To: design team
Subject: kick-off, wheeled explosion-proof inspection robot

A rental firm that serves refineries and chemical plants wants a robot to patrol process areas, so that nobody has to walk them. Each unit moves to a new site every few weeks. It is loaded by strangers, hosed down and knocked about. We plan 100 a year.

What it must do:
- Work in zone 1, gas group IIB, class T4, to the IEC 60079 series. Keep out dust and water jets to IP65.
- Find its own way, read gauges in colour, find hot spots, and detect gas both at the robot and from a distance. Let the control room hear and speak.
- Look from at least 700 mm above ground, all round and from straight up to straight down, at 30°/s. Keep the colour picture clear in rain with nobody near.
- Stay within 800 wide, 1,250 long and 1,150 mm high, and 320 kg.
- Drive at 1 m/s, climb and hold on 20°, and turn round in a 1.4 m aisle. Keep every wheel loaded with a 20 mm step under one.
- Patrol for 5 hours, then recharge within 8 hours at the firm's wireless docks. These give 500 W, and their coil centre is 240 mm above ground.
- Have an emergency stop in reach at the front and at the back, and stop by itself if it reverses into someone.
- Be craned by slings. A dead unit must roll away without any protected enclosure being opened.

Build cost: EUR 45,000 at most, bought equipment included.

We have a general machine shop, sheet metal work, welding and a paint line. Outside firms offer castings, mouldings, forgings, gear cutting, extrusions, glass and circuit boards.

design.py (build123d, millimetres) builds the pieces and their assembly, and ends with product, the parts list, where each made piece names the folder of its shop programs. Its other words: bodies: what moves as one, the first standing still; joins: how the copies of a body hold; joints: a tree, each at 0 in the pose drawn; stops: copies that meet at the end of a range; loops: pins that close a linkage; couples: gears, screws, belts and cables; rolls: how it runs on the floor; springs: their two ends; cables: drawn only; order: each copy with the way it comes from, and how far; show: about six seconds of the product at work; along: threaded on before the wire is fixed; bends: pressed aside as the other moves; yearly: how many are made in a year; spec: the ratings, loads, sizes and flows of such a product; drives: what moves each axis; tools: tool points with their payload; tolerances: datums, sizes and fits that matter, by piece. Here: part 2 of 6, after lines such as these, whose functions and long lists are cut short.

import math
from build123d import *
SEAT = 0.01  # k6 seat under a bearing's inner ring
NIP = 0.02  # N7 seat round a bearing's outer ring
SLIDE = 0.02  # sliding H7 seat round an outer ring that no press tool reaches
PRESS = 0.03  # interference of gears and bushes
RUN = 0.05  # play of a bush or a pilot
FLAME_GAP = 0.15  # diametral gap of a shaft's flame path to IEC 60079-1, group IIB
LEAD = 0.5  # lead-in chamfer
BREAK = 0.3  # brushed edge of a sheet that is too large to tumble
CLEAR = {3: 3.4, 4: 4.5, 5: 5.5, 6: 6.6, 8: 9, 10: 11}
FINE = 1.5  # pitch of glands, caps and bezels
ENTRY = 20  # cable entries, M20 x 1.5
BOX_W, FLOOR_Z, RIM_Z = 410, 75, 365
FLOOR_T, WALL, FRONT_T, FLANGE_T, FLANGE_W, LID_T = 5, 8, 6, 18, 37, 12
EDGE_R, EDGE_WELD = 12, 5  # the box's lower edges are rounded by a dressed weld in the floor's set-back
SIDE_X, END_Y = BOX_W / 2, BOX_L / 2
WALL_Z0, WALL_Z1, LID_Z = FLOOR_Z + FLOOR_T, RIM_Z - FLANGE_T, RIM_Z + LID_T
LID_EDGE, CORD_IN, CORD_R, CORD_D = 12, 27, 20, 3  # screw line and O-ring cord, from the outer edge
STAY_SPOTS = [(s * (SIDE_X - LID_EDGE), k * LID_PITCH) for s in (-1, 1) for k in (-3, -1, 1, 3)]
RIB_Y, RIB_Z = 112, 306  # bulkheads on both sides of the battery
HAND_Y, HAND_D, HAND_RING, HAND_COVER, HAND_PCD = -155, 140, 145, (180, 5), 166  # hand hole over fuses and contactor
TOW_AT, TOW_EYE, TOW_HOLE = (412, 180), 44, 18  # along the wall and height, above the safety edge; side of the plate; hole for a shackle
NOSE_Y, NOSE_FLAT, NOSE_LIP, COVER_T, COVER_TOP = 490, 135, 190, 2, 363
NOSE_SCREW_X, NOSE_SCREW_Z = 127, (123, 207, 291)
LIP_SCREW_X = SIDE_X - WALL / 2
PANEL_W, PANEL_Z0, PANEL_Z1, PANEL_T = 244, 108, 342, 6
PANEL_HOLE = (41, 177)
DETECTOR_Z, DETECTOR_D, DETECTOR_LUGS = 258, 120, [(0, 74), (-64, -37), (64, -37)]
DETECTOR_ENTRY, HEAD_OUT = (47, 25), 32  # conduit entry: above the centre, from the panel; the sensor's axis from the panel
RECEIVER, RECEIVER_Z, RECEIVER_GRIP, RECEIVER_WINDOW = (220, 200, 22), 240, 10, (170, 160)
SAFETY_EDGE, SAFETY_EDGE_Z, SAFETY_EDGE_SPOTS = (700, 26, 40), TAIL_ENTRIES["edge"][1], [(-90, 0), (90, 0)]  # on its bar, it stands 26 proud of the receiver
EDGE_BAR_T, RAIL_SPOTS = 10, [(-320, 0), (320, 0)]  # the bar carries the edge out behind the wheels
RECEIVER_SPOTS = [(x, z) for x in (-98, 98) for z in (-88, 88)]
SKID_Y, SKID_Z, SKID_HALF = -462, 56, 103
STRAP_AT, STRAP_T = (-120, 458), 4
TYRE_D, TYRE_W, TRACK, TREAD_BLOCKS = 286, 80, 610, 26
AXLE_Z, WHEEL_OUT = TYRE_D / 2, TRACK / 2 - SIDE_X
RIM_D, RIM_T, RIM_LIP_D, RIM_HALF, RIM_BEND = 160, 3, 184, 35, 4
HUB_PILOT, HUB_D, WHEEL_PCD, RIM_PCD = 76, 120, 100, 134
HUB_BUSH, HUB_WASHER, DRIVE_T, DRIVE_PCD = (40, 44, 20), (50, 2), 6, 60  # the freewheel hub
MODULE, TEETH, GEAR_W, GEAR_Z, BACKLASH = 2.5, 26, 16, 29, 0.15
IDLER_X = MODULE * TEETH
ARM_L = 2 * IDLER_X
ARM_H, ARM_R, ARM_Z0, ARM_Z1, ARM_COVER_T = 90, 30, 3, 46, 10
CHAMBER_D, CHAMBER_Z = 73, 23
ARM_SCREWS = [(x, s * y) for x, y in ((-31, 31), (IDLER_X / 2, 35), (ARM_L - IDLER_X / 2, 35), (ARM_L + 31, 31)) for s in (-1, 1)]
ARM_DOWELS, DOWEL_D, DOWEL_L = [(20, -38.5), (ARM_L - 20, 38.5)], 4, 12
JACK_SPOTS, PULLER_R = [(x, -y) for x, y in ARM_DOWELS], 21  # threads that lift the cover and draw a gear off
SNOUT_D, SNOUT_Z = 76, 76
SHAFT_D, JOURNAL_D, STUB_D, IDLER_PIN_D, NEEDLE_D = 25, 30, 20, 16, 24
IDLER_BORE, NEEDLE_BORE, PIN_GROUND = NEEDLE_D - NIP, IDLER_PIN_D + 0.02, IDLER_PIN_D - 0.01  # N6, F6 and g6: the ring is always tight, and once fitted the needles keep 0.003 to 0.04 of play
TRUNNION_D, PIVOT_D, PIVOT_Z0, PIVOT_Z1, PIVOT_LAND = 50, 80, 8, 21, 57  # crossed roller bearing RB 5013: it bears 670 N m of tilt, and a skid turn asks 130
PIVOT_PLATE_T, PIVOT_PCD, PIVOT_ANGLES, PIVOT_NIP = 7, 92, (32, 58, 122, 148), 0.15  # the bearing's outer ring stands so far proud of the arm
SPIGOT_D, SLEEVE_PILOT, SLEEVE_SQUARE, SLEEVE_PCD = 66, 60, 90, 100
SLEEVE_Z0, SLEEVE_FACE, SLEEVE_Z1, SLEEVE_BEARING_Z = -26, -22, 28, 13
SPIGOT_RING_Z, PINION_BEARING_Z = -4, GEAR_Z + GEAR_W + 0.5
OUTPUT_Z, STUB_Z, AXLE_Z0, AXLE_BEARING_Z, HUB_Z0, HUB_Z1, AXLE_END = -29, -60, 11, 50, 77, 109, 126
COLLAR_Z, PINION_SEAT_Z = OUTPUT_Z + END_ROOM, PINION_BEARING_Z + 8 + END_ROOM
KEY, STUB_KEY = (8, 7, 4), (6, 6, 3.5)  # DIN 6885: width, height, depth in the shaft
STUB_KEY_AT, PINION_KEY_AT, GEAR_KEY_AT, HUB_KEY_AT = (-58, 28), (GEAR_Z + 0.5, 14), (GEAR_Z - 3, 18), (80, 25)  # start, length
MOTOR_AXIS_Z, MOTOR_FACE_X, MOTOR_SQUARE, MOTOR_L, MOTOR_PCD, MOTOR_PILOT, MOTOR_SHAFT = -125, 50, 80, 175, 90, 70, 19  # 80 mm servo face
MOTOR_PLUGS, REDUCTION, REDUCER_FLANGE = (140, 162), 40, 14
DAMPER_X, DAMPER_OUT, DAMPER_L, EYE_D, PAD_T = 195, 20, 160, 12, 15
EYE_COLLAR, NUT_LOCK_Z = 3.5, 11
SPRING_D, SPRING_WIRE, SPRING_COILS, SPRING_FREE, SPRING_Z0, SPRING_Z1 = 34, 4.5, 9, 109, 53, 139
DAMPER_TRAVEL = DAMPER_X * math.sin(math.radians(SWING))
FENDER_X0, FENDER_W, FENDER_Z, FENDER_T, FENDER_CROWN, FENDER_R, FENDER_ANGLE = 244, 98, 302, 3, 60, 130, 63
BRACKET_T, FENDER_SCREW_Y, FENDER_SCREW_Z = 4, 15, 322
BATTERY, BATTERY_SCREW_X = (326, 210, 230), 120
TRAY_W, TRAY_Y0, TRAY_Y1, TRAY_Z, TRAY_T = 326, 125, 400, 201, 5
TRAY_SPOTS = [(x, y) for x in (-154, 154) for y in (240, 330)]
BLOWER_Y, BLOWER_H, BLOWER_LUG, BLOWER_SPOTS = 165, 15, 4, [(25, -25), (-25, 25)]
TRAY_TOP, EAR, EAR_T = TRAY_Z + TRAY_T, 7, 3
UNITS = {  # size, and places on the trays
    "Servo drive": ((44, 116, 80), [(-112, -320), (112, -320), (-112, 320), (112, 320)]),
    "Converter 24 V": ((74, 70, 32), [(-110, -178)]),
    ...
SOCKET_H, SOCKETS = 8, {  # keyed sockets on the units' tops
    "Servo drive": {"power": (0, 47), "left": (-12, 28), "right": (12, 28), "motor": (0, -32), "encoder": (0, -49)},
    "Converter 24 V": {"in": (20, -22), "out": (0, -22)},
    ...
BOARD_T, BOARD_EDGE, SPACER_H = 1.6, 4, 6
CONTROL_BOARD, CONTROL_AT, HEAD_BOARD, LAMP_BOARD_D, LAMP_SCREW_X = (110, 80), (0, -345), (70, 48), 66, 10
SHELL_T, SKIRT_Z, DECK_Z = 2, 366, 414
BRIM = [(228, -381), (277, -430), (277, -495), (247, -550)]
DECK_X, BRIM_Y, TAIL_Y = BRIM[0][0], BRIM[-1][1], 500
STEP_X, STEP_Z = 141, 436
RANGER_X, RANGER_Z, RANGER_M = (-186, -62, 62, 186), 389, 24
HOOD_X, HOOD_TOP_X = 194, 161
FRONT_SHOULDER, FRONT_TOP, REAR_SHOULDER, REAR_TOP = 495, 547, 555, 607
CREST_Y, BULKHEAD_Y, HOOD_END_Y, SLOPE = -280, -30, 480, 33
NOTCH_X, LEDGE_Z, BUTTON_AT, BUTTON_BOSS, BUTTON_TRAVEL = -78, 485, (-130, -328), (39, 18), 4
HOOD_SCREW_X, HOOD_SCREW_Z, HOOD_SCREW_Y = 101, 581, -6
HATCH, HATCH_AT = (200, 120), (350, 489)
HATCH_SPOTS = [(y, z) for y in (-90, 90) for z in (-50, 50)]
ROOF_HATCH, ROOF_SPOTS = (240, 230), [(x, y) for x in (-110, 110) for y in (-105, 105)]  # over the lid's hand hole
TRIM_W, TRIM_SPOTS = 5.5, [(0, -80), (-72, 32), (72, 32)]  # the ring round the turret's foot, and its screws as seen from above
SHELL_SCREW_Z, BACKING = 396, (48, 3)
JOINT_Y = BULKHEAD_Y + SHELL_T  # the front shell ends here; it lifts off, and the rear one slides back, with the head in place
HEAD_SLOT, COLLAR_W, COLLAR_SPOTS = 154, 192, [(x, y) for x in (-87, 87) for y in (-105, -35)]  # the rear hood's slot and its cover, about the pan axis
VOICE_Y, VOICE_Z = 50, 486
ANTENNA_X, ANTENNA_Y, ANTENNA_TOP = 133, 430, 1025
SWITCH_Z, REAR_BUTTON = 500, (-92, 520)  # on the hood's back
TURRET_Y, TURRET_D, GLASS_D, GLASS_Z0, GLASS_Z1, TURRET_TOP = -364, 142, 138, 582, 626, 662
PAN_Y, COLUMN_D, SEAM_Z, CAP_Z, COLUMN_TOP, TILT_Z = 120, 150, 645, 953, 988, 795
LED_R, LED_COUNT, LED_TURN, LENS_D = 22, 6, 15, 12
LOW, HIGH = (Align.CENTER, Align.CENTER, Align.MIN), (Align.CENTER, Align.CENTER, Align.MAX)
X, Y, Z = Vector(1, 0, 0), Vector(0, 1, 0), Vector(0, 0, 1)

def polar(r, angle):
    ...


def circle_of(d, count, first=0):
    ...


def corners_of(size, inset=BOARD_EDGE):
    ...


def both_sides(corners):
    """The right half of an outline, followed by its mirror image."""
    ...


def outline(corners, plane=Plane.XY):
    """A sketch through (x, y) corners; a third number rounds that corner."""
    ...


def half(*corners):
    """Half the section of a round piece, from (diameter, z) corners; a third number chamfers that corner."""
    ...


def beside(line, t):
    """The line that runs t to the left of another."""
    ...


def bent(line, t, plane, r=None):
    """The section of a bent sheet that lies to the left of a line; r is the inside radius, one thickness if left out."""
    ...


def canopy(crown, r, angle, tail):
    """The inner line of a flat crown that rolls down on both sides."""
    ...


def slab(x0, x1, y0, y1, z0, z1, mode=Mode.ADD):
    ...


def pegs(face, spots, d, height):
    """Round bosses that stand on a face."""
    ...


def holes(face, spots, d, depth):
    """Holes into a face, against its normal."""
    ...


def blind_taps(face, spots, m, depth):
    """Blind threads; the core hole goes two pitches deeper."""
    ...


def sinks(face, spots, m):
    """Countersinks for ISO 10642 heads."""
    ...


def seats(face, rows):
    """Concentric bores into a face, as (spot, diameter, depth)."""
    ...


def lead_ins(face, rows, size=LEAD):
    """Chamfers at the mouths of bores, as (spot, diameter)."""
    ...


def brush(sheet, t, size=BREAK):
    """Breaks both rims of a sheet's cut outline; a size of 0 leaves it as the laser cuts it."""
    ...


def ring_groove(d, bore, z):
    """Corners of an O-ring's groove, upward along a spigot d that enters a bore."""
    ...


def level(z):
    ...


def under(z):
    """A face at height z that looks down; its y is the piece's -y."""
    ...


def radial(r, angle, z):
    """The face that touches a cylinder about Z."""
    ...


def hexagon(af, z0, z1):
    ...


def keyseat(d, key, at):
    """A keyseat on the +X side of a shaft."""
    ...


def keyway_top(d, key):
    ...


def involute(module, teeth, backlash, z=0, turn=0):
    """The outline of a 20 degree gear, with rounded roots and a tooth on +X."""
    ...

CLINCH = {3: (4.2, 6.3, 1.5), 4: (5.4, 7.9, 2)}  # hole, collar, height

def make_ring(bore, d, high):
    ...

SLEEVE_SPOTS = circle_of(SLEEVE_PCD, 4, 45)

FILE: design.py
def make_towing_eye():
    """X outward from the wall, Y toward the robot's near end."""
    a = TOW_EYE / 2
    with BuildPart() as part:
        extrude(outline([(0, -a), (TOW_EYE, -a, 12), (TOW_EYE, a, 12), (0, a)]), amount=WALL / 2, both=True)
        holes(level(WALL / 2), [(a, 0)], TOW_HOLE, WALL)
    return part.part


def make_skid():
    drop = FLOOR_Z - SKID_Z - BRACKET_T
    with BuildPart() as part:
        extrude(bent(both_sides([(SKID_HALF + drop + 28, 0), (SKID_HALF + drop, 0), (SKID_HALF, -drop)]), BRACKET_T, Plane.XZ), amount=15, both=True)
    return part.part


def make_earthing_strap():
    """Its end trails on the ground."""
    low = STRAP_T - FLOOR_Z
    with BuildPart() as part:
        extrude(bent([(75, low), (34, low), (20, 0), (-12, 0)], STRAP_T, Plane.YZ, 10), amount=12.5, both=True)
        holes(level(0), [(0, 0)], CLEAR[6], STRAP_T)
    return part.part


def make_end_cover(edge_break=BREAK):
    """The nose; the same piece closes the tail."""
    line = both_sides([(SIDE_X, -END_Y - COVER_T), (NOSE_LIP, -END_Y - COVER_T), (NOSE_FLAT, -NOSE_Y)])[::-1]
    with BuildPart() as part:
        extrude(bent(line, COVER_T, level(FLOOR_Z)), amount=COVER_TOP - FLOOR_Z, dir=Z)
        fillet([edge for edge in part.edges().group_by(Axis.Z)[0] if abs(edge.center().X) > SIDE_X - 0.1], EDGE_R)
        front = Plane.XZ.offset(NOSE_Y)
        with BuildSketch(front):
            with Locations((0, (PANEL_Z0 + PANEL_Z1) / 2)):
                RectangleRounded(PANEL_W - 30, PANEL_Z1 - PANEL_Z0 - 10, 6)
            with Locations((0, (PANEL_Z1 + COVER_TOP) / 2)):
                RectangleRounded(PANEL_W - 20, 12, 3)
        extrude(amount=-COVER_T, mode=Mode.SUBTRACT)
        for face, x in ((front, NOSE_SCREW_X), (Plane.XZ.offset(END_Y + COVER_T), LIP_SCREW_X)):
            holes(face, [(s * x, z) for s in (-1, 1) for z in NOSE_SCREW_Z], CLEAR[4], COVER_T)
        brush(part, COVER_T, edge_break)
    return part.part


def panel_sketch():
    with BuildSketch() as sketch:
        with Locations((0, (PANEL_Z0 + PANEL_Z1) / 2)):
            RectangleRounded(PANEL_W, PANEL_Z1 - PANEL_Z0, 3)
    return sketch.sketch


def make_nose_panel():
    with BuildPart() as part:
        extrude(panel_sketch(), amount=PANEL_T)
        holes(level(PANEL_T), [(x, y + DETECTOR_Z) for x, y in DETECTOR_LUGS], 6, PANEL_T)
        holes(level(PANEL_T), [(s * PANEL_HOLE[0], PANEL_HOLE[1]) for s in (-1, 1)], 7, PANEL_T)
    return part.part


def make_tail_panel():
    with BuildPart() as part:
        extrude(panel_sketch(), amount=PANEL_T)
        holes(level(PANEL_T), [(x, y + RECEIVER_Z) for x, y in RECEIVER_SPOTS], 6, PANEL_T)
        holes(level(PANEL_T), [(x, y + SAFETY_EDGE_Z) for x, y in SAFETY_EDGE_SPOTS], 6, PANEL_T)
        holes(level(PANEL_T), [(0, SAFETY_EDGE_Z)], 12, PANEL_T)
        with BuildSketch():
            with Locations((0, RECEIVER_Z)):
                RectangleRounded(*RECEIVER_WINDOW, 15)
        extrude(amount=PANEL_T, mode=Mode.SUBTRACT)
    return part.part


def make_edge_bar():
    """Backs the safety edge from end to end; Y up, Z astern from the panel."""
    with BuildPart() as part:
        with BuildSketch():
            RectangleRounded(*SAFETY_EDGE[:2], 5)
        extrude(amount=EDGE_BAR_T)
        holes(level(EDGE_BAR_T), SAFETY_EDGE_SPOTS, CLEAR[6], EDGE_BAR_T)
        holes(level(EDGE_BAR_T), RAIL_SPOTS, 6, EDGE_BAR_T)
        holes(level(EDGE_BAR_T), [(0, 0)], 12, EDGE_BAR_T)
    return part.part


def make_safety_edge():
    """A hollow rubber profile on its aluminium rail; Y up, Z astern from its bar."""
    long, high, deep = SAFETY_EDGE
    with BuildPart() as part:
        extrude(outline(both_sides([(high / 2, 0), (high / 2, deep, high / 2 - 1)]), Plane.YZ), amount=long / 2, both=True)
        holes(level(deep), SAFETY_EDGE_SPOTS + RAIL_SPOTS, CLEAR[6], deep)
        holes(level(deep), SAFETY_EDGE_SPOTS + RAIL_SPOTS, 12, deep - PANEL_T)
    return part.part


def make_receiver():
    with BuildPart() as part:
        with BuildSketch():
            RectangleRounded(*RECEIVER[:2], 12)
        extrude(amount=RECEIVER[2])
        chamfer(part.edges().group_by(Axis.Z)[-1], 3)
        pegs(level(RECEIVER[2]), [(0, 0)], 160, 1.5)
        holes(level(RECEIVER[2]), RECEIVER_SPOTS, CLEAR[6], RECEIVER[2])
        holes(level(RECEIVER[2]), RECEIVER_SPOTS, 12, RECEIVER[2] - RECEIVER_GRIP)
    return part.part


def make_detector_case():
    """Y up, Z ahead from the panel."""
    r, (entry_y, entry_z) = DETECTOR_D / 2, DETECTOR_ENTRY
    with BuildPart() as part:
        extrude(outline(both_sides([(36, 2 - r, 6), (r - 3, -32, 10), (r - 3, entry_y)])), amount=45, dir=Z)
        extrude(outline([(entry_y + a * 13, entry_z + b * 17, 5) for a, b in ((-1, -1), (1, -1), (1, 1), (-1, 1))], Plane.YZ), amount=r + 6, both=True)
        with BuildSketch():
            for x, y in DETECTOR_LUGS:
                SlotCenterPoint((0.8 * x, 0.8 * y), (x, y), 22)
        extrude(amount=10)
        revolve(half((0, 45), (2 * r - 8, 45), (2 * r - 8, 48), (2 * r, 48), (2 * r, 64), (2 * r - 26, 72), (0, 72)), Axis.Z)
        holes(level(72), circle_of(2 * r + 4, 8, 22.5), 12, 24)
        pegs(Plane((0, 4 - r, HEAD_OUT - 4), z_dir=-Y), [(0, 0)], 32, 17)
        add(make_detector_window().moved(Pos(0, 0, 64)), mode=Mode.SUBTRACT)
        add(make_detector_window().moved(Pos(0, 0, 68)), mode=Mode.SUBTRACT)
        holes(level(10), DETECTOR_LUGS, CLEAR[6], 10)
    return part.part


def make_detector_window():
    with BuildPart() as part:
        Cylinder(35, 5, align=LOW)
        Box(68, 60, 5, align=LOW, mode=Mode.INTERSECT)
    return part.part


def make_detector_head():
    with BuildPart() as part:
        revolve(half((0, 0), (58, 0, 3), (58, 42), (53, 43), (53, 45), (56, 46), (56, 66), (50, 67), (50, 69), (53, 70), (52, 94, 2), (36, 94), (36, 90), (0, 90)), Axis.Z)
    return part.part


def make_detector_union():
    with BuildPart() as part:
        revolve(half((0, 0), (18, 0), (18, 39, 1), (0, 39)), Axis.Z)
        add(hexagon(21, 22, 33))
    return part.part


# ---------------------------------------------------------------- Wheel drive, in a corner's frame
def make_sleeve():
    """Flanged, stepped sleeve: two bearings 6806 and the seal inside, the arm's bearing and its nut outside."""
    spigot, trunnion, bore, seat = SPIGOT_D - RUN, TRUNNION_D + SEAT, JOURNAL_D + FLAME_GAP, 42 - NIP
    inner, outer, relief = SLEEVE_Z0 + 7, SLEEVE_BEARING_Z, PIVOT_Z1 - 1
    with BuildPart() as part:
        revolve(half(
            (seat, SLEEVE_Z0, LEAD), (SLEEVE_PILOT - RUN, SLEEVE_Z0, LEAD), (SLEEVE_PILOT - RUN, SLEEVE_FACE), (118, SLEEVE_FACE), (118, -WALL), (spigot, -WALL),
            *ring_groove(spigot, SPIGOT_D, SPIGOT_RING_Z), (spigot, 0, LEAD), (PIVOT_LAND, 0), (PIVOT_LAND, PIVOT_Z0), (trunnion, PIVOT_Z0), (trunnion, relief),
            *male_thread(TRUNNION_D, relief, 1, SLEEVE_Z1 - relief),
            (seat, SLEEVE_Z1, LEAD), (seat, outer), (37, outer), (37, outer - 1), (bore, outer - 1), (bore, inner + 1), (37, inner + 1), (37, inner), (seat, inner)), Axis.Z)
        Box(SLEEVE_SQUARE, SLEEVE_SQUARE, 4 * SLEEVE_Z1, mode=Mode.INTERSECT)
        holes(level(-WALL), SLEEVE_SPOTS, CLEAR[8], -WALL - SLEEVE_FACE)
    return part.part


def make_drive_shaft():
    """Bearings and seal pass freely over the pinion's seat; a screw in its end draws the pinion up to the shoulder."""
    journal, end = JOURNAL_D + SEAT, PINION_BEARING_Z + 8
    with BuildPart() as part:
        revolve(half((0, STUB_Z), (STUB_D - 0.02, STUB_Z, 1), (STUB_D - 0.02, COLLAR_Z), (33, COLLAR_Z), (33, SLEEVE_Z0), (journal, SLEEVE_Z0), (journal, GEAR_Z - 2),
                     (journal - 2, GEAR_Z), (SHAFT_D + PRESS, GEAR_Z), (SHAFT_D + PRESS, PINION_BEARING_Z, LEAD), (15 + SEAT, PINION_BEARING_Z), (15 + SEAT, end, LEAD), (0, end)), Axis.Z)
        keyseat(STUB_D, STUB_KEY, STUB_KEY_AT)
        keyseat(SHAFT_D, KEY, PINION_KEY_AT)
        blind_taps(level(end), [(0, 0)], 8, 18)
    return part.part


def make_gear():
    with BuildPart() as part:
        extrude(involute(MODULE, TEETH, BACKLASH), amount=GEAR_W, dir=Z)
        revolve(half((0, 0), (SHAFT_D + 2 * LEAD, 0), (SHAFT_D, LEAD), (SHAFT_D, GEAR_W - LEAD), (SHAFT_D + 2 * LEAD, GEAR_W), (0, GEAR_W)), Axis.Z, mode=Mode.SUBTRACT)
        with BuildSketch():  # round corners keep the keyway from cracking in the quench
            RectangleRounded(keyway_top(SHAFT_D, KEY), KEY[0], 0.5, align=(Align.MIN, Align.CENTER))
        extrude(amount=GEAR_W, mode=Mode.SUBTRACT)
        holes(level(GEAR_W), circle_of(2 * PULLER_R, 2, 90), 6, GEAR_W)
    return part.part


def make_idler():
    """An NK 16/16 needle bearing is pressed into its bore."""
    bore = IDLER_BORE
    with BuildPart() as part:
        extrude(involute(MODULE, TEETH, BACKLASH), amount=GEAR_W, dir=Z)
        revolve(half((0, -0.8), (32, -0.8), (32, GEAR_W + 0.8), (0, GEAR_W + 0.8)), Axis.Z)
        revolve(half((0, -0.8), (bore + 2 * LEAD, -0.8), (bore, LEAD - 0.8), (bore, GEAR_W + 0.8 - LEAD), (bore + 2 * LEAD, GEAR_W + 0.8),
                     (0, GEAR_W + 0.8)), Axis.Z, mode=Mode.SUBTRACT)
    return part.part


PIVOT_SPOTS = [polar(PIVOT_PCD / 2, s * a) for s in (-1, 1) for a in PIVOT_ANGLES]


def make_pivot_plate():
    """Presses the halves of the pivot bearing's outer ring together in the arm, and stays clear of the arm's face; Z toward the wall."""
    with BuildPart() as part:
        with BuildSketch():
            RectangleRounded(ARM_H, ARM_H, ARM_R - 5)
            Circle(35, mode=Mode.SUBTRACT)
        extrude(amount=PIVOT_PLATE_T)
        holes(level(PIVOT_PLATE_T), PIVOT_SPOTS, CLEAR[4], PIVOT_PLATE_T)
        sinks(level(PIVOT_PLATE_T), PIVOT_SPOTS, 4)
    return part.part


def make_pivot_nut():
    with BuildPart() as part:
        revolve(half((TRUNNION_D, PIVOT_Z1), (PIVOT_LAND, PIVOT_Z1), (PIVOT_LAND, PIVOT_Z1 + 0.5), (64, PIVOT_Z1 + 0.5), (64, SLEEVE_Z1, LEAD), (TRUNNION_D, SLEEVE_Z1)), Axis.Z)
        holes(level(SLEEVE_Z1), circle_of(PIVOT_LAND, 4), 4, 4)  # for a pin spanner
    return part.part


def arm_sketch(z):
    with BuildSketch(level(z)) as sketch:
        with Locations((IDLER_X, 0)):
            RectangleRounded(ARM_L + ARM_H, ARM_H, ARM_R)
    return sketch.sketch


def make_swing_arm():
    """A gear case that swings on the sleeve; it is the same above and below, so it serves all four corners."""
    face = PIVOT_Z0 + PIVOT_NIP
    with BuildPart() as part:
        extrude(arm_sketch(ARM_Z0), amount=ARM_Z1 - ARM_Z0)
        nose = ARM_L + ARM_H / 2
        with BuildSketch(level(ARM_Z0)) as lug:
            add(arm_sketch(0))
            add(outline([(nose - 10, -28), (DAMPER_X + 11, -7, 8), (DAMPER_X + 11, 7, 8), (nose - 10, 28)]))
            fillet([v for v in lug.vertices() if nose - 3 < v.X < nose and 20 < abs(v.Y) < 28], 9)
        extrude(amount=PAD_T - ARM_Z0)
        with BuildSketch(level(ARM_Z1)) as chamber:
            with Locations((IDLER_X, 0)), GridLocations(IDLER_X, 0, 3, 1):
                Circle(CHAMBER_D / 2)
            fillet([v for v in chamber.vertices() if abs(v.Y) > 1], 5)
        extrude(amount=CHAMBER_Z - ARM_Z1, mode=Mode.SUBTRACT)
        pegs(level(CHAMBER_Z), [(IDLER_X, 0)], 30, GEAR_Z - 1 - CHAMBER_Z)
        seats(level(CHAMBER_Z), [((0, 0), CHAMBER_D - 1, CHAMBER_Z - ARM_Z0), ((ARM_L, 0), 42 + SLIDE, CHAMBER_Z - AXLE_Z0), ((ARM_L, 0), 34, CHAMBER_Z - AXLE_Z0 + 1.5)])  # bearing 6004
        slab(-ARM_H, ARM_H / 2 + 1, -ARM_H, ARM_H, ARM_Z0, face, Mode.SUBTRACT)
        holes(under(face), [(0, 0)], PIVOT_D - NIP, PIVOT_Z1 - face)
        blind_taps(under(face), PIVOT_SPOTS, 4, 11)
        holes(level(GEAR_Z - 1), [(IDLER_X, 0)], PIN_GROUND - NIP, 16)
        lead_ins(level(CHAMBER_Z), [((ARM_L, 0), 42 + SLIDE)])
        lead_ins(under(face), [((0, 0), PIVOT_D - NIP)])
        holes(level(PAD_T), [(DAMPER_X, 0)], 8, PAD_T - ARM_Z0)
        blind_taps(level(ARM_Z1), ARM_SCREWS, 5, 13)
        holes(level(ARM_Z1), ARM_DOWELS, DOWEL_D, 9)
    return part.part


def make_arm_cover():
    top, seat = ARM_Z1 + ARM_COVER_T, PINION_SEAT_Z - ARM_Z1
    with BuildPart() as part:
        extrude(arm_sketch(ARM_Z1), amount=ARM_COVER_T)
        pegs(level(top), [(ARM_L, 0)], SNOUT_D, SNOUT_Z - top)
        seats(under(ARM_Z1), [((0, 0), 32 - NIP, seat), ((IDLER_X, 0), IDLER_PIN_D, 6.5),  # bearing 16002, idler pin
                              ((ARM_L, 0), 62 - NIP, AXLE_BEARING_Z + 16 - ARM_Z1), ((ARM_L, 0), 47, SNOUT_Z - ARM_Z1)])  # bearing 6206, lip seal
        lead_ins(under(ARM_Z1), [((0, 0), 32 - NIP), ((IDLER_X, 0), IDLER_PIN_D), ((ARM_L, 0), 62 - NIP)])
        lead_ins(level(SNOUT_Z), [((ARM_L, 0), 47)])
        holes(level(top), ARM_SCREWS, CLEAR[5], ARM_COVER_T)
        holes(level(top), ARM_SCREWS, 9.5, 5)
        holes(level(top), ARM_DOWELS, DOWEL_D, ARM_COVER_T)
        holes(level(top), JACK_SPOTS, 5, ARM_COVER_T)
    return part.part


def make_axle():
    gear_end, seat = GEAR_Z + GEAR_W, HUB_Z1 - 1
    with BuildPart() as part:
        revolve(half((0, AXLE_Z0), (20 + SEAT, AXLE_Z0, LEAD), (20 + SEAT, CHAMBER_Z), (SHAFT_D + PRESS, CHAMBER_Z, LEAD), (SHAFT_D + PRESS, gear_end), (37, gear_end), (37, AXLE_BEARING_Z),
                     (30 + SEAT, AXLE_BEARING_Z), (30 + SEAT, HUB_Z0, LEAD), (SHAFT_D - 0.02, HUB_Z0), (SHAFT_D - 0.02, seat, LEAD), (17.8, seat), (17.8, seat + 3.5), (ENTRY, seat + 3.5),
                     (ENTRY, AXLE_END, 1.2), (0, AXLE_END)), Axis.Z)
        keyseat(SHAFT_D, KEY, GEAR_KEY_AT)
        keyseat(SHAFT_D, KEY, HUB_KEY_AT)
    return part.part


DRIVE_Z0, DRIVE_Z1, DRIVE_SPOTS = HUB_Z0 + HUB_WASHER[1], HUB_Z1 - DRIVE_T, circle_of(DRIVE_PCD, 3, 30)


def make_wheel_hub():
    """With its three drive screws out, it turns freely on its bush between washer and drive flange, so that a dead robot can be pushed or towed."""
    face, bore, low, pilot = WHEEL_OUT - RIM_T, HUB_BUSH[1] - PRESS, DRIVE_Z0 + 0.2, HUB_PILOT - 0.3
    with BuildPart() as part:
        revolve(half((bore, low, LEAD), (HUB_WASHER[0], low, LEAD), (HUB_WASHER[0], face - 12), (HUB_D, face - 12, 1), (HUB_D, face, 1), (pilot, face),
                     (pilot, DRIVE_Z1, 1), (bore, DRIVE_Z1, LEAD)), Axis.Z)
        holes(level(face), circle_of(WHEEL_PCD, 4, 45), 10, 12)
        holes(level(DRIVE_Z1), DRIVE_SPOTS, 8, DRIVE_Z1 - face + 12)
    return part.part


def make_drive_flange():
    """Keyed to the axle; its three screws hold 160 N m by friction alone."""
    barrel, d = HUB_BUSH[0] - RUN, HUB_PILOT - 1
    with BuildPart() as part:
        revolve(half((SHAFT_D, DRIVE_Z0, LEAD), (barrel, DRIVE_Z0, LEAD), (barrel, DRIVE_Z1), (d, DRIVE_Z1, LEAD), (d, HUB_Z1, LEAD), (SHAFT_D, HUB_Z1, LEAD)), Axis.Z)
        slab(0, keyway_top(SHAFT_D, KEY), -KEY[0] / 2, KEY[0] / 2, DRIVE_Z0, HUB_Z1, Mode.SUBTRACT)
        holes(level(HUB_Z1), DRIVE_SPOTS, CLEAR[8], DRIVE_T)
    return part.part


def make_hub_washer():
    return make_ring(SHAFT_D + 0.3, *HUB_WASHER)


def make_hub_nut():
    with BuildPart() as part:
        revolve(half((ENTRY, 0), (42, 0), (42, 4), (36, 4), (36, 20), (30, 20), (30, 36, 4), (0, 36), (0, 25.5), (ENTRY - FINE, 25.5), (ENTRY - FINE, 22), (ENTRY, 22)), Axis.Z)
        for s in (-1, 1):
            slab(s * 21 - 5, s * 21 + 5, -21, 21, 4, 20, Mode.SUBTRACT)
        holes(radial(18, 90, NUT_LOCK_Z), [(0, 0)], 5, 18)
    return part.part


def rim_line():
    """The tyre's side of a rim half, as (radius, z)."""
    return [(HUB_PILOT / 2, 0), (RIM_D / 2, 0), (RIM_D / 2, RIM_HALF - RIM_T - 4), (RIM_LIP_D / 2, RIM_HALF - RIM_T + 2)]


RIM_SPOTS = circle_of(RIM_PCD, 6)


def make_rim_half():
    """Its seat and its face are left bare, so that the antistatic tyre earths the robot."""
    with BuildPart() as part:
        revolve(bent(rim_line(), RIM_T, Plane.XZ, RIM_BEND), Axis.Z)
        holes(level(RIM_T), circle_of(WHEEL_PCD, 4, 45), CLEAR[10], RIM_T)
        holes(level(RIM_T), RIM_SPOTS, CLEAR[6], RIM_T)
    return part.part


def make_tyre():
    """Its bore is 2.5 % under the rim's, and the rim's lips pinch it."""
    r, w = TYRE_D / 2, TYRE_W / 2
    side = [(RIM_D / 2 - 2, rim_line()[2][1], RIM_BEND), rim_line()[3], (r - 32, w, 20), (r - 3, w, 10)]
    with BuildPart() as part:
        revolve(outline([*((x, -z, *rest) for x, z, *rest in side), (r, -w / 3, 40), (r, w / 3, 40), *side[::-1]], Plane.XZ), Axis.Z)
        for s in (-1, 1):
            groove = outline([(s * 2, 4), (s * (w + 1), -9), (s * (w + 1), 3), (s * 2, 9)], radial(r - 9, 0, 0))
            with PolarLocations(0, TREAD_BLOCKS, 90 * (s + 1) / TREAD_BLOCKS):
                add(Solid.extrude(groove.face(), X * 12), mode=Mode.SUBTRACT)
    return part.part


def motor_face():
    return Plane((MOTOR_FACE_X, 0, MOTOR_AXIS_Z), x_dir=Z, z_dir=-X)


def make_reducer_case():
    a = MOTOR_SQUARE / 2
    with BuildPart() as part:
        with BuildSketch(level(SLEEVE_FACE)):
            Rectangle(SLEEVE_SQUARE, SLEEVE_SQUARE)
            Circle(59, mode=Mode.INTERSECT)
        extrude(amount=-REDUCER_FLANGE)
        pegs(under(SLEEVE_FACE), [(0, 0)], MOTOR_SQUARE - 2, SLEEVE_FACE - MOTOR_AXIS_Z - a)
        extrude(outline([(-a, MOTOR_AXIS_Z + a), (-a, MOTOR_AXIS_Z - a + 12), (12 - a, MOTOR_AXIS_Z - a), (MOTOR_FACE_X, MOTOR_AXIS_Z - a),
                         (MOTOR_FACE_X, MOTOR_AXIS_Z + a)], Plane.XZ), amount=a, both=True)
        seats(level(SLEEVE_FACE), [((0, 0), SLEEVE_PILOT, SLEEVE_FACE - SLEEVE_Z0), ((0, 0), 34, SLEEVE_FACE - OUTPUT_Z), ((0, 0), 32.1, SLEEVE_FACE - MOTOR_AXIS_Z)])
        holes(level(STUB_Z - 4.95), [(0, 0)], 40.1, 10.1)
        inlet = Plane(motor_face().origin, x_dir=Z, z_dir=X)
        seats(inlet, [((0, 0), MOTOR_PILOT + RUN, 3.5), ((0, 0), 26, 5)])
        holes(inlet.offset(-4.95), [(0, 0)], 30.1, MOTOR_FACE_X + 13)
        holes(inlet, circle_of(MOTOR_PCD, 4, 45), 6, 14)
        holes(level(SLEEVE_FACE), SLEEVE_SPOTS, 8, REDUCER_FLANGE)
    return part.part


def make_reducer_output():
    with BuildPart() as part:
        revolve(half((0, MOTOR_AXIS_Z + 15.1), (32, MOTOR_AXIS_Z + 15.1), (32, STUB_Z - 15), (40, STUB_Z - 15), (40, STUB_Z - 5), (32, STUB_Z - 5), (32, OUTPUT_Z),
                     (STUB_D, OUTPUT_Z), (STUB_D, STUB_Z - 1), (0, STUB_Z - 1)), Axis.Z)
        slab(0, keyway_top(STUB_D, STUB_KEY), -STUB_KEY[0] / 2, STUB_KEY[0] / 2, STUB_Z - 1, OUTPUT_Z, Mode.SUBTRACT)
    return part.part


def make_reducer_input():
    """Along Z from the motor's face, like the motor."""
    with BuildPart() as part:
        revolve(half((MOTOR_SHAFT, 5), (30, 5), (30, MOTOR_FACE_X + 17.9), (0, MOTOR_FACE_X + 17.9), (0, 35), (MOTOR_SHAFT, 35)), Axis.Z)
        slab(0, keyway_top(MOTOR_SHAFT, STUB_KEY), -STUB_KEY[0] / 2, STUB_KEY[0] / 2, 5, 35, Mode.SUBTRACT)
    return part.part


def make_servo_stator():
    a, spots = MOTOR_SQUARE / 2, circle_of(MOTOR_PCD, 4, 45)
    with BuildPart() as part:
        with BuildSketch():
            RectangleRounded(MOTOR_SQUARE, MOTOR_SQUARE, 5)
        extrude(amount=25 - MOTOR_L)
        with BuildSketch(level(-10)):
            with GridLocations(MOTOR_SQUARE, MOTOR_SQUARE, 2, 2):
                RectangleRounded(30, 30, 6)
        extrude(amount=-MOTOR_L, mode=Mode.SUBTRACT)
        slab(-a, a, -24, 24, -MOTOR_L, 25 - MOTOR_L)
        pegs(level(0), [(0, 0)], MOTOR_PILOT, 3)
        pegs(radial(a, 0, 0), [(-z, 0) for z in MOTOR_PLUGS], 16, 12)
        holes(level(0), spots, CLEAR[6], 10)
        revolve(half((0, -120.1), (42.1, -120.1), (42.1, -14.9), (MOTOR_SHAFT + 0.1, -14.9), (MOTOR_SHAFT + 0.1, 3), (0, 3)), Axis.Z, mode=Mode.SUBTRACT)
    return part.part

def make_servo_rotor():
    with BuildPart() as part:
        revolve(half((0, -120), (42, -120), (42, -15), (MOTOR_SHAFT, -15), (MOTOR_SHAFT, 35, LEAD), (0, 35)), Axis.Z)
        slab(0, MOTOR_SHAFT / 2 + STUB_KEY[1] - STUB_KEY[2], -STUB_KEY[0] / 2, STUB_KEY[0] / 2, 7, 32)
    return part.part


def damper_eye(z):
    with Locations(Plane((0, 0, z), z_dir=X)):
        Cylinder(10, 2 * (DAMPER_OUT - PAD_T) - 0.2)
        Cylinder(EYE_D / 2, 20, mode=Mode.SUBTRACT)


PISTON_Z, PISTON_T, RING_NUT = 64, 8, 24


def make_damper_body():
    """Z up from the lower eye. The ends of its chamber stop the swing arm."""
    low, high = PISTON_Z - DAMPER_TRAVEL, PISTON_Z + PISTON_T + DAMPER_TRAVEL
    with BuildPart() as part:
        revolve(half((0, 8), (9, 8), (9, 18), (22, 22), (22, 40), (RING_NUT, 40), (RING_NUT, SPRING_Z0 + 10), (23, SPRING_Z0 + 10), (23, high + 12, 1),
                     (8.1, high + 12), (8.1, high), (18.1, high), (18.1, low), (0, low)), Axis.Z)
        damper_eye(0)
    return part.part


def make_damper_rod():
    with BuildPart() as part:
        revolve(half((0, PISTON_Z), (18, PISTON_Z), (18, PISTON_Z + PISTON_T), (8, PISTON_Z + PISTON_T), (8, SPRING_Z1 - 8), (23, SPRING_Z1 - 8), (23, SPRING_Z1), (SPRING_D, SPRING_Z1),
                     (SPRING_D, SPRING_Z1 + 3), (9, SPRING_Z1 + 4), (9, DAMPER_L - 8), (0, DAMPER_L - 8)), Axis.Z)
        damper_eye(DAMPER_L)
    return part.part


def make_spring():
    return make_ring(SPRING_D - 2 * SPRING_WIRE, SPRING_D, SPRING_Z1 - SPRING_Z0)


def make_eye_sleeve():
    long = 2 * (DAMPER_OUT - PAD_T)
    with BuildPart() as part:
        revolve(half((8.2, 0), (EYE_D - RUN, 0, 0.3), (EYE_D - RUN, long), (18, long), (18, long + EYE_COLLAR, 0.3), (8.2, long + EYE_COLLAR)), Axis.Z)
    return part.part


def make_fender(edge_break=BREAK):
    """X along the robot, Y up from the crown's underside, Z outward."""
    with BuildPart() as part:
        extrude(bent(canopy(FENDER_CROWN, FENDER_R, FENDER_ANGLE, 5), FENDER_T, Plane.XY, FENDER_R), amount=FENDER_W, dir=Z)
        fillet([edge for edge in part.edges() if abs(edge.length - FENDER_T) < 0.01], 4)
        brush(part, FENDER_T, edge_break)
    return part.part


def make_fender_bracket():
    """In the fender's frame, but Z from the pad. It lies on the crown, clear of the tyre."""
    with BuildPart() as part:
        extrude(bent([(FENDER_T, FENDER_X0 + FENDER_W - SIDE_X - PAD_T - 12), (FENDER_T, 0), (28, 0)], BRACKET_T, Plane.YZ), amount=FENDER_CROWN / 2 - 1, both=True)
        holes(level(BRACKET_T), [(s * FENDER_SCREW_Y, FENDER_SCREW_Z - FENDER_Z) for s in (-1, 1)], CLEAR[6], BRACKET_T)
    return part.part


# ---------------------------------------------------------------- Battery, trays and boards
def ear_spots(name):
    size, spots = UNITS[name]
    return [(x, y + s * (size[1] / 2 + EAR)) for x, y in spots for s in (-1, 1)]


UNIT_SCREWS = [spot for name in UNITS for spot in ear_spots(name)]
CONTROL_SPOTS = [(x + CONTROL_AT[0], y + CONTROL_AT[1]) for x, y in corners_of(CONTROL_BOARD)]
BATTERY_POLES = {"plus": (32, -70), "minus": (-2, -70), "charge": (13, 70)}


def make_battery():
    w, long, high = BATTERY
    with BuildPart() as part:
        with BuildSketch():
            RectangleRounded(w, long, 8)
        extrude(amount=high)
        slab(-BATTERY_SCREW_X - 15, BATTERY_SCREW_X + 15, -RIB_Y - 8, RIB_Y + 8, RIB_Z - WALL_Z0, RIB_Z - WALL_Z0 + EAR_T)
        holes(level(high), [(a * BATTERY_SCREW_X, b * RIB_Y) for a in (-1, 1) for b in (-1, 1)], CLEAR[5], 10)
        with Locations(level(high)), Locations(*BATTERY_POLES.values()):
            Box(22, 22, 20, align=LOW)
        with BuildSketch(level(high)):  # two handles, folded into their wells
            with GridLocations(2 * BATTERY_SCREW_X - 20, 0, 2, 1):
                RectangleRounded(80, 150, 10)
                RectangleRounded(56, 136, 12, mode=Mode.SUBTRACT)
                RectangleRounded(40, 120, 5)
        extrude(amount=-10, mode=Mode.SUBTRACT)
    return part.part


def tray_sketch(end):
    with BuildSketch() as sketch:
        with Locations((0, end * (TRAY_Y0 + TRAY_Y1) / 2)):
            RectangleRounded(TRAY_W, TRAY_Y1 - TRAY_Y0, 10)
        with Locations(*((x, end * y) for x, y in TRAY_SPOTS)):
            Circle(CLEAR[6] / 2, mode=Mode.SUBTRACT)
        with Locations(*((x, y + end * BLOWER_Y) for x, y in BLOWER_SPOTS)):
            Circle(3 / 2, mode=Mode.SUBTRACT)
    return sketch.sketch


def make_front_tray():
    with BuildPart() as part:
        extrude(tray_sketch(-1), amount=TRAY_T)
        holes(level(TRAY_T), [spot for spot in UNIT_SCREWS if spot[1] < 0], 4, TRAY_T)
        holes(level(TRAY_T), CONTROL_SPOTS, 3, TRAY_T)
    return part.part


def make_rear_tray():
    with BuildPart() as part:
        extrude(tray_sketch(1), amount=TRAY_T)
        holes(level(TRAY_T), [spot for spot in UNIT_SCREWS if spot[1] > 0], 4, TRAY_T)
    return part.part


def make_blower():
    """Hangs under a tray and blows along +Y, between the motors and round the walls."""
    with BuildPart() as part:
        Cylinder(28, BLOWER_H, align=HIGH)
        slab(0, 28, 0, 30, -BLOWER_H, 0)
        with BuildSketch():
            SlotCenterPoint((0, 0), BLOWER_SPOTS[0], 8)
        extrude(amount=-BLOWER_LUG)
        holes(under(-BLOWER_H), [(0, 0)], 38, BLOWER_H - 2)
        slab(2, 26, 0, 30, 2 - BLOWER_H, -2, Mode.SUBTRACT)
        holes(level(0), BLOWER_SPOTS, CLEAR[3], BLOWER_LUG)
    return part.part


def make_unit(name, fins=0):
    """A cased unit with two mounting ears and its sockets."""
    w, long, high = UNITS[name][0]
    with BuildPart() as part:
        with BuildSketch():
            RectangleRounded(w, long, 3)
        extrude(amount=high)
        slab(-10, 10, -long / 2 - 2 * EAR, long / 2 + 2 * EAR, 0, EAR_T)
        holes(level(EAR_T), [(0, s * (long / 2 + EAR)) for s in (-1, 1)], CLEAR[4], EAR_T)
        with Locations(level(high)), Locations(*SOCKETS[name].values()):
            Box(11, 11, SOCKET_H, align=LOW)
        if fins:
            with Locations(level(high)), GridLocations(w / (fins + 1), 0, fins, 1):
                Box(w / (fins + 1) / 2, long / 3, 6, align=HIGH, mode=Mode.SUBTRACT)
    return part.part


def bare_board(size):
    with BuildPart() as part:
        with BuildSketch():
            RectangleRounded(*size, 2)
        extrude(amount=BOARD_T)
        holes(level(BOARD_T), corners_of(size), 3.2, BOARD_T)
    return part.part


def make_control_board():
    return bare_board(CONTROL_BOARD)


def make_head_board():
    return bare_board(HEAD_BOARD)


LAMP_SPOTS, LED_SPOTS = [(s * LAMP_SCREW_X, 0) for s in (-1, 1)], circle_of(2 * LED_R, LED_COUNT, LED_TURN)


def make_lamp_board():
    with BuildPart() as part:
        Cylinder(LAMP_BOARD_D / 2, BOARD_T, align=LOW)
        holes(level(BOARD_T), LAMP_SPOTS, 3.2, BOARD_T)
    return part.part


# ---------------------------------------------------------------- Shell, in the robot's frame
RUN_PER_RISE = 1 / math.tan(math.radians(SLOPE))
CREST_Z = FRONT_TOP - SHELL_T * math.cos(math.radians(SLOPE))
LEDGE_UNDER = LEDGE_Z - FRONT_TOP + CREST_Z
FASCIA = both_sides(BRIM)[::-1]
FACET = (Vector(*BRIM[2]) - Vector(*BRIM[3])).normalized()
FACET_MID = (Vector(*BRIM[2]) + Vector(*BRIM[3])) / 2
FRONT_RANGERS = [Plane((x, BRIM_Y, RANGER_Z), x_dir=Z, z_dir=-Y) for x in RANGER_X] + [Plane((s * FACET_MID.X, FACET_MID.Y, RANGER_Z), x_dir=Z, z_dir=(s * FACET.Y, -FACET.X, 0)) for s in (-1, 1)]
REAR_RANGERS = [Plane((x, TAIL_Y, RANGER_Z), x_dir=Z, z_dir=Y) for x in RANGER_X]
RANGERS = FRONT_RANGERS + REAR_RANGERS


def slope_y(z):
    """Where the underside of the sloping nose lies at a height."""
    return CREST_Y - (CREST_Z - z) * RUN_PER_RISE


def hood_line(shoulder, top):
    return both_sides([(HOOD_X, DECK_Z), (HOOD_X, shoulder), (HOOD_TOP_X, top)])


def hood_side(s):
    """The outer face of a rear hood side; its x is the height, its y runs along the robot."""
    return Plane((s * HOOD_X, 0, 0), x_dir=Z, z_dir=X * s)


DECK_FLAT_X = DECK_X - 2 * SHELL_T


def deck_sides(y0, y1):
    """The skirts on both sides, the opening under the hoods, and the holes for the stays."""
    extrude(bent([(DECK_X, SKIRT_Z), (DECK_X, DECK_Z), (-DECK_X, DECK_Z), (-DECK_X, SKIRT_Z)], SHELL_T, Plane.XZ.offset(-y0)), amount=y1 - y0, dir=Y)
    with BuildSketch(level(DECK_Z)) as opening:
        RectangleRounded(2 * HOOD_X - 20, 2 * HOOD_END_Y - 30, 15)
    extrude(opening.sketch, amount=-SHELL_T, mode=Mode.SUBTRACT)
    for x, y in STAY_SPOTS:
        holes(Plane((math.copysign(DECK_X, x), y, SHELL_SCREW_Z), z_dir=(x, 0, 0)), [(0, 0)], CLEAR[4], SHELL_T)


def make_deck(edge_break=BREAK):
    relief, start = 2, BRIM[0][1]
    wing = beside(FASCIA, SHELL_T)[len(BRIM):]
    with BuildPart() as part:
        extrude(outline(both_sides([*((*p, 3) for p in wing[:-1]), (wing[-1][0] + 0.6, start - relief), (DECK_FLAT_X, start - relief), (DECK_FLAT_X, JOINT_Y)]), level(DECK_Z)),
                amount=SHELL_T, dir=-Z)
        deck_sides(start, JOINT_Y)
        if edge_break:
            chamfer(part.edges().filter_by(Axis.Y).group_by(Axis.Z)[0], edge_break)
    return part.part


def make_rear_deck(edge_break=BREAK):
    flat_y = TAIL_Y - 2 * SHELL_T
    with BuildPart() as part:
        extrude(bent([(TAIL_Y, SKIRT_Z), (TAIL_Y, DECK_Z), (flat_y - 10, DECK_Z)], SHELL_T, Plane.YZ), amount=DECK_FLAT_X, both=True)
        deck_sides(JOINT_Y, flat_y)
        for face in REAR_RANGERS:
            holes(face, [(0, 0)], RANGER_M + 0.5, SHELL_T)
        brush(part, SHELL_T, edge_break)
    return part.part


def make_fascia(edge_break=BREAK):
    with BuildPart() as part:
        extrude(bent(FASCIA, SHELL_T, level(SKIRT_Z)), amount=DECK_Z - SKIRT_Z, dir=Z)
        extrude(outline(both_sides([(STEP_X, DECK_Z), (STEP_X, STEP_Z, 2 * SHELL_T)]), Plane.XZ.offset(-BRIM_Y)), amount=SHELL_T, dir=Y)
        for face in FRONT_RANGERS:
            holes(face, [(0, 0)], RANGER_M + 0.5, SHELL_T)
        brush(part, SHELL_T, edge_break)
    return part.part


def make_step_cover():
    skin, top = SHELL_T / math.sin(math.radians(SLOPE)), STEP_Z - 2 * SHELL_T - 1
    back = slope_y(top) - skin
    with BuildPart() as part:
        extrude(bent(both_sides([(STEP_X, DECK_Z), (STEP_X, STEP_Z)]), SHELL_T, Plane.XZ.offset(-BRIM_Y - SHELL_T)), amount=back - BRIM_Y - SHELL_T, dir=Y)
        extrude(outline([(slope_y(DECK_Z) - skin, DECK_Z), (back, DECK_Z), (back, top)], Plane.YZ), amount=STEP_X, both=True, mode=Mode.SUBTRACT)
    return part.part


def make_front_hood(edge_break=BREAK):
    foot, knee = slope_y(DECK_Z), slope_y(FRONT_SHOULDER + 2)
    down = Vector(HOOD_X - HOOD_TOP_X, 0, FRONT_SHOULDER - FRONT_TOP).normalized()
    facet = Plane((HOOD_TOP_X, 0, FRONT_TOP), x_dir=down, z_dir=down.cross(Y))
    along = lambda z: (z - FRONT_TOP) / down.Z
    with BuildPart() as part:
        extrude(bent(hood_line(FRONT_SHOULDER, FRONT_TOP), SHELL_T, Plane.XZ.offset(-foot)), amount=BULKHEAD_Y - foot, dir=Y)
        slab(-HOOD_X, HOOD_TOP_X - 1, foot, CREST_Y, LEDGE_Z - SHELL_T, FRONT_TOP, Mode.SUBTRACT)
        extrude(outline([(-8, foot), (-8, CREST_Y), (3, CREST_Y), (along(FRONT_SHOULDER + 2), knee), (along(FRONT_SHOULDER + 2), foot)], facet), amount=8, both=True, mode=Mode.SUBTRACT)
        relief = FRONT_SHOULDER - 2
        extrude(outline([(foot + 2 * RUN_PER_RISE, DECK_Z), (foot + 2 * RUN_PER_RISE, DECK_Z + 2), (slope_y(relief), relief), (knee, relief), (knee, FRONT_TOP),
                         (foot, FRONT_TOP), (foot, DECK_Z)], Plane.YZ),
                amount=HOOD_X, both=True, mode=Mode.SUBTRACT)
        with BuildSketch(level(FRONT_TOP)):
            with Locations((0, HAND_Y)):
                RectangleRounded(ROOF_HATCH[0] - 40, ROOF_HATCH[1] - 40, 10)
        extrude(amount=-SHELL_T, mode=Mode.SUBTRACT)
        holes(level(FRONT_TOP), [(x, y + HAND_Y) for x, y in ROOF_SPOTS], CLINCH[4][0], SHELL_T)
        brush(part, SHELL_T, edge_break)
    return part.part


def slope_plane():
    return Plane((0, slope_y(DECK_Z), DECK_Z), x_dir=X, z_dir=(0, *polar(1, 90 + SLOPE)))


SLOPE_COS, SLOPE_LEAN = math.cos(math.radians(SLOPE)), SHELL_T * math.tan(math.radians(SLOPE)) / 2
TURRET_UP = (TURRET_Y - slope_y(DECK_Z)) / SLOPE_COS + SLOPE_LEAN
TRIM_HOLES = [(x, TURRET_UP + y / SLOPE_COS) for x, y in TRIM_SPOTS]


def make_slope_plate():
    """In the slope's plane, Y up the slope."""
    up = lambda z: (z - DECK_Z) / math.sin(math.radians(SLOPE))
    with BuildPart() as part:
        extrude(outline([(-HOOD_X, 0), (HOOD_X, 0), (HOOD_X, up(FRONT_SHOULDER)), (HOOD_TOP_X + 1, up(CREST_Z)), (NOTCH_X, up(CREST_Z)), (NOTCH_X, up(LEDGE_UNDER)),
                         (-HOOD_X, up(LEDGE_UNDER))]), amount=SHELL_T, dir=Z)
        with BuildSketch():
            with Locations((0, TURRET_UP)):
                Ellipse(TURRET_D / 2 + 1, (TURRET_D / 2 + 1) / SLOPE_COS + SLOPE_LEAN)
        extrude(amount=SHELL_T, mode=Mode.SUBTRACT)
        holes(level(SHELL_T), TRIM_HOLES, CLINCH[3][0], SHELL_T)
        brush(part, SHELL_T)
    return part.part


def make_turret_trim():
    """Lies on the slope and closes the gap round the turret."""
    r, centre = TURRET_D / 2 + 0.5, (0, TURRET_UP + 2 * SLOPE_LEAN)
    with BuildPart() as part:
        with BuildSketch():
            with Locations(centre):
                Ellipse(r + TRIM_W, r / SLOPE_COS + SLOPE_LEAN + TRIM_W)
            with Locations(*TRIM_HOLES):
                Circle(TRIM_W)
            with Locations(centre):
                Ellipse(r, r / SLOPE_COS + SLOPE_LEAN, mode=Mode.SUBTRACT)
        extrude(amount=SHELL_T)
        holes(level(SHELL_T), TRIM_HOLES, CLEAR[3], SHELL_T)
    return part.part


def make_notch_tray():
    back = CREST_Y - SHELL_T
    with BuildPart() as part:
        extrude(bent([(back, FRONT_TOP), (back, LEDGE_Z), (slope_y(LEDGE_UNDER), LEDGE_Z)], SHELL_T, Plane.YZ.offset(NOTCH_X)), amount=HOOD_X + NOTCH_X, dir=-X)
        extrude(outline([(-HOOD_X, FRONT_SHOULDER), (-HOOD_TOP_X, FRONT_TOP), (-HOOD_X, FRONT_TOP)], Plane.XZ.offset(-back)), amount=SHELL_T, dir=Y, mode=Mode.SUBTRACT)
        holes(level(LEDGE_Z), [BUTTON_AT], RANGER_M + 2, SHELL_T)
    return part.part


def make_notch_cheek():
    """X along the robot, Y the height."""
    low = LEDGE_Z - SHELL_T - 2
    with BuildPart() as part:
        extrude(outline([(slope_y(LEDGE_UNDER), low), (CREST_Y, low), (CREST_Y, CREST_Z), (slope_y(LEDGE_UNDER), LEDGE_UNDER)]), amount=SHELL_T, dir=Z)
    return part.part


def make_button_boss():
    with BuildPart() as part:
        revolve(half((RANGER_M, 0), (BUTTON_BOSS[0], 0), (*BUTTON_BOSS, 1), (RANGER_M, BUTTON_BOSS[1])), Axis.Z)
    return part.part


def make_rear_hood():
    with BuildPart() as part:
        extrude(bent(hood_line(REAR_SHOULDER, REAR_TOP), SHELL_T, Plane.XZ.offset(-BULKHEAD_Y - SHELL_T)), amount=HOOD_END_Y - BULKHEAD_Y - 2 * SHELL_T, dir=Y)
        with BuildSketch(level(REAR_TOP)):
            SlotCenterPoint((0, 0), (0, PAN_Y), HEAD_SLOT)
        extrude(amount=-SHELL_T, mode=Mode.SUBTRACT)
        holes(level(REAR_TOP), [(x, y + PAN_Y) for x, y in COLLAR_SPOTS], CLINCH[4][0], SHELL_T)
        holes(level(REAR_TOP), [(s * ANTENNA_X, ANTENNA_Y) for s in (-1, 1)], ENTRY + 0.5, SHELL_T)
        holes(level(REAR_TOP), [(s * HOOD_SCREW_X, HOOD_SCREW_Y) for s in (-1, 1)], CLEAR[4], SHELL_T)
        for s in (-1, 1):
            holes(hood_side(s), [(VOICE_Z, -s * VOICE_Y)], ENTRY + 0.5, SHELL_T)
            holes(hood_side(s), [(HATCH_AT[1] + z, -s * (HATCH_AT[0] + y)) for y, z in HATCH_SPOTS], CLINCH[4][0], SHELL_T)
        with BuildSketch(Plane.YZ):
            with Locations(HATCH_AT):
                RectangleRounded(HATCH[0] - 40, HATCH[1] - 30, 10)
        extrude(amount=HOOD_X, both=True, mode=Mode.SUBTRACT)
    return part.part


def make_hood_collar():
    """Closes the rear hood's slot ahead of the column."""
    with BuildPart() as part:
        extrude(outline(both_sides([(COLLAR_W / 2, BULKHEAD_Y - PAN_Y, 5), (COLLAR_W / 2, 0, 5)])), amount=SHELL_T, dir=Z)
        holes(level(SHELL_T), [(0, 0)], COLUMN_D + 2, SHELL_T)
        holes(level(SHELL_T), COLLAR_SPOTS, CLEAR[4], SHELL_T)
    return part.part


def make_backing_washer():
    """Spreads a knock on a fitting over the hood's sheet."""
    return make_ring(ENTRY + 0.5, *BACKING)


def hood_end_sketch():
    return outline([(x, z, 2 * SHELL_T * (z > DECK_Z)) for x, z in hood_line(REAR_SHOULDER, REAR_TOP)])


def make_hood_front():
    """X across the robot, Y the height; cables pass its window."""
    with BuildPart() as part:
        extrude(hood_end_sketch(), amount=SHELL_T, dir=Z)
        with BuildSketch():
            with Locations((0, (DECK_Z + FRONT_SHOULDER) / 2 + 15)):
                RectangleRounded(2 * HOOD_TOP_X + 20, 90, 15)
        extrude(amount=SHELL_T, mode=Mode.SUBTRACT)
        holes(level(SHELL_T), [(s * HOOD_SCREW_X, HOOD_SCREW_Z) for s in (-1, 1)], CLEAR[4], SHELL_T)
        brush(part, SHELL_T)
    return part.part


def make_hood_back():
    with BuildPart() as part:
        extrude(hood_end_sketch(), amount=SHELL_T, dir=Z)
        holes(level(SHELL_T), [(0, SWITCH_Z)], ENTRY + 0.5, SHELL_T)
        holes(level(SHELL_T), [REAR_BUTTON], RANGER_M + 0.5, SHELL_T)
        brush(part, SHELL_T)
    return part.part


def make_hood_angle():
    """Joins the rear hood to the front shell, beside the head's slot."""
    y, z = BULKHEAD_Y + SHELL_T, REAR_TOP - SHELL_T
    with BuildPart() as part:
        extrude(bent([(HOOD_SCREW_Y + 10, z), (y, z), (y, HOOD_SCREW_Z - 10)], BRACKET_T, Plane.YZ), amount=15, both=True)
        holes(level(z), [(0, HOOD_SCREW_Y)], 4, BRACKET_T)
        holes(Plane.XZ.offset(-y), [(0, HOOD_SCREW_Z)], 4, BRACKET_T)
    return part.part


def hatch(size, spots):
    with BuildPart() as part:
        with BuildSketch():
            RectangleRounded(*size, 8)
        extrude(amount=SHELL_T)
        holes(level(SHELL_T), spots, CLEAR[4], SHELL_T)
    return part.part


def make_hatch():
    return hatch(HATCH, HATCH_SPOTS)


def make_roof_hatch():
    return hatch(ROOF_HATCH, ROOF_SPOTS)


def make_shell_stay():
    """Origin at its lid screw, X outward."""
    out = DECK_X - SHELL_T - SIDE_X + LID_EDGE
    with BuildPart() as part:
        extrude(bent([(-12, 0), (out, 0), (out, SHELL_SCREW_Z - LID_Z + 11)], BRACKET_T, Plane.XZ), amount=15, both=True)
        holes(level(BRACKET_T), [(0, 0)], CLEAR[8], BRACKET_T)
        holes(radial(out, 0, SHELL_SCREW_Z - LID_Z), [(0, 0)], 4, BRACKET_T)
    return part.part


def make_ranger():
    with BuildPart() as part:
        revolve(half((0, -30), (RANGER_M, -30, 1), (RANGER_M, 0), (31, 0), (31, 3, 1), (22, 3), (22, 2.5), (0, 2.5)), Axis.Z)
    return part.part


def make_stop_body():
    with BuildPart() as part:
        revolve(half((0, -48), (RANGER_M, -48, 1), (RANGER_M, 0), (30, 0), (30, 6), (12.1, 6), (12.1, -10), (18.1, -10), (18.1, -14 - BUTTON_TRAVEL), (0, -14 - BUTTON_TRAVEL)), Axis.Z)
    return part.part


def make_stop_mushroom():
    with BuildPart() as part:
        revolve(outline([(0, -14), (9, -14), (9, -10), (6, -10), (6, 11), (16, 11), (24, 16, 2), (24, 24, 4), (10, 28, 20), (0, 28)], Plane.XZ), Axis.Z)
    return part.part


def stem(d, high):
    """Corners of an M20 x 1.5 stem under a collar."""
    return [(0, -14), (ENTRY, -14, 1), (ENTRY, 0), (d, 0), (d, high)]


def make_microphone_stem():
    with BuildPart() as part:
        revolve(half(*stem(26, 4), (18, 4), (18, 20), (0, 20)), Axis.Z)
    return part.part


def make_microphone():
    with BuildPart() as part:
        revolve(half((0, 20), (41, 20, 1), (34, 95, 2), (0, 95)), Axis.Z)
        holes(level(95), [(0, 0), *circle_of(16, 6)], 4, 3)
    return part.part


def make_speaker():
    with BuildPart() as part:
        revolve(half(*stem(70, 50), (54, 62), (46, 62), (46, 59), (0, 59)), Axis.Z)
        holes(level(59), [(0, 0), *circle_of(16, 6), *circle_of(34, 12)], 4, 3)
    return part.part
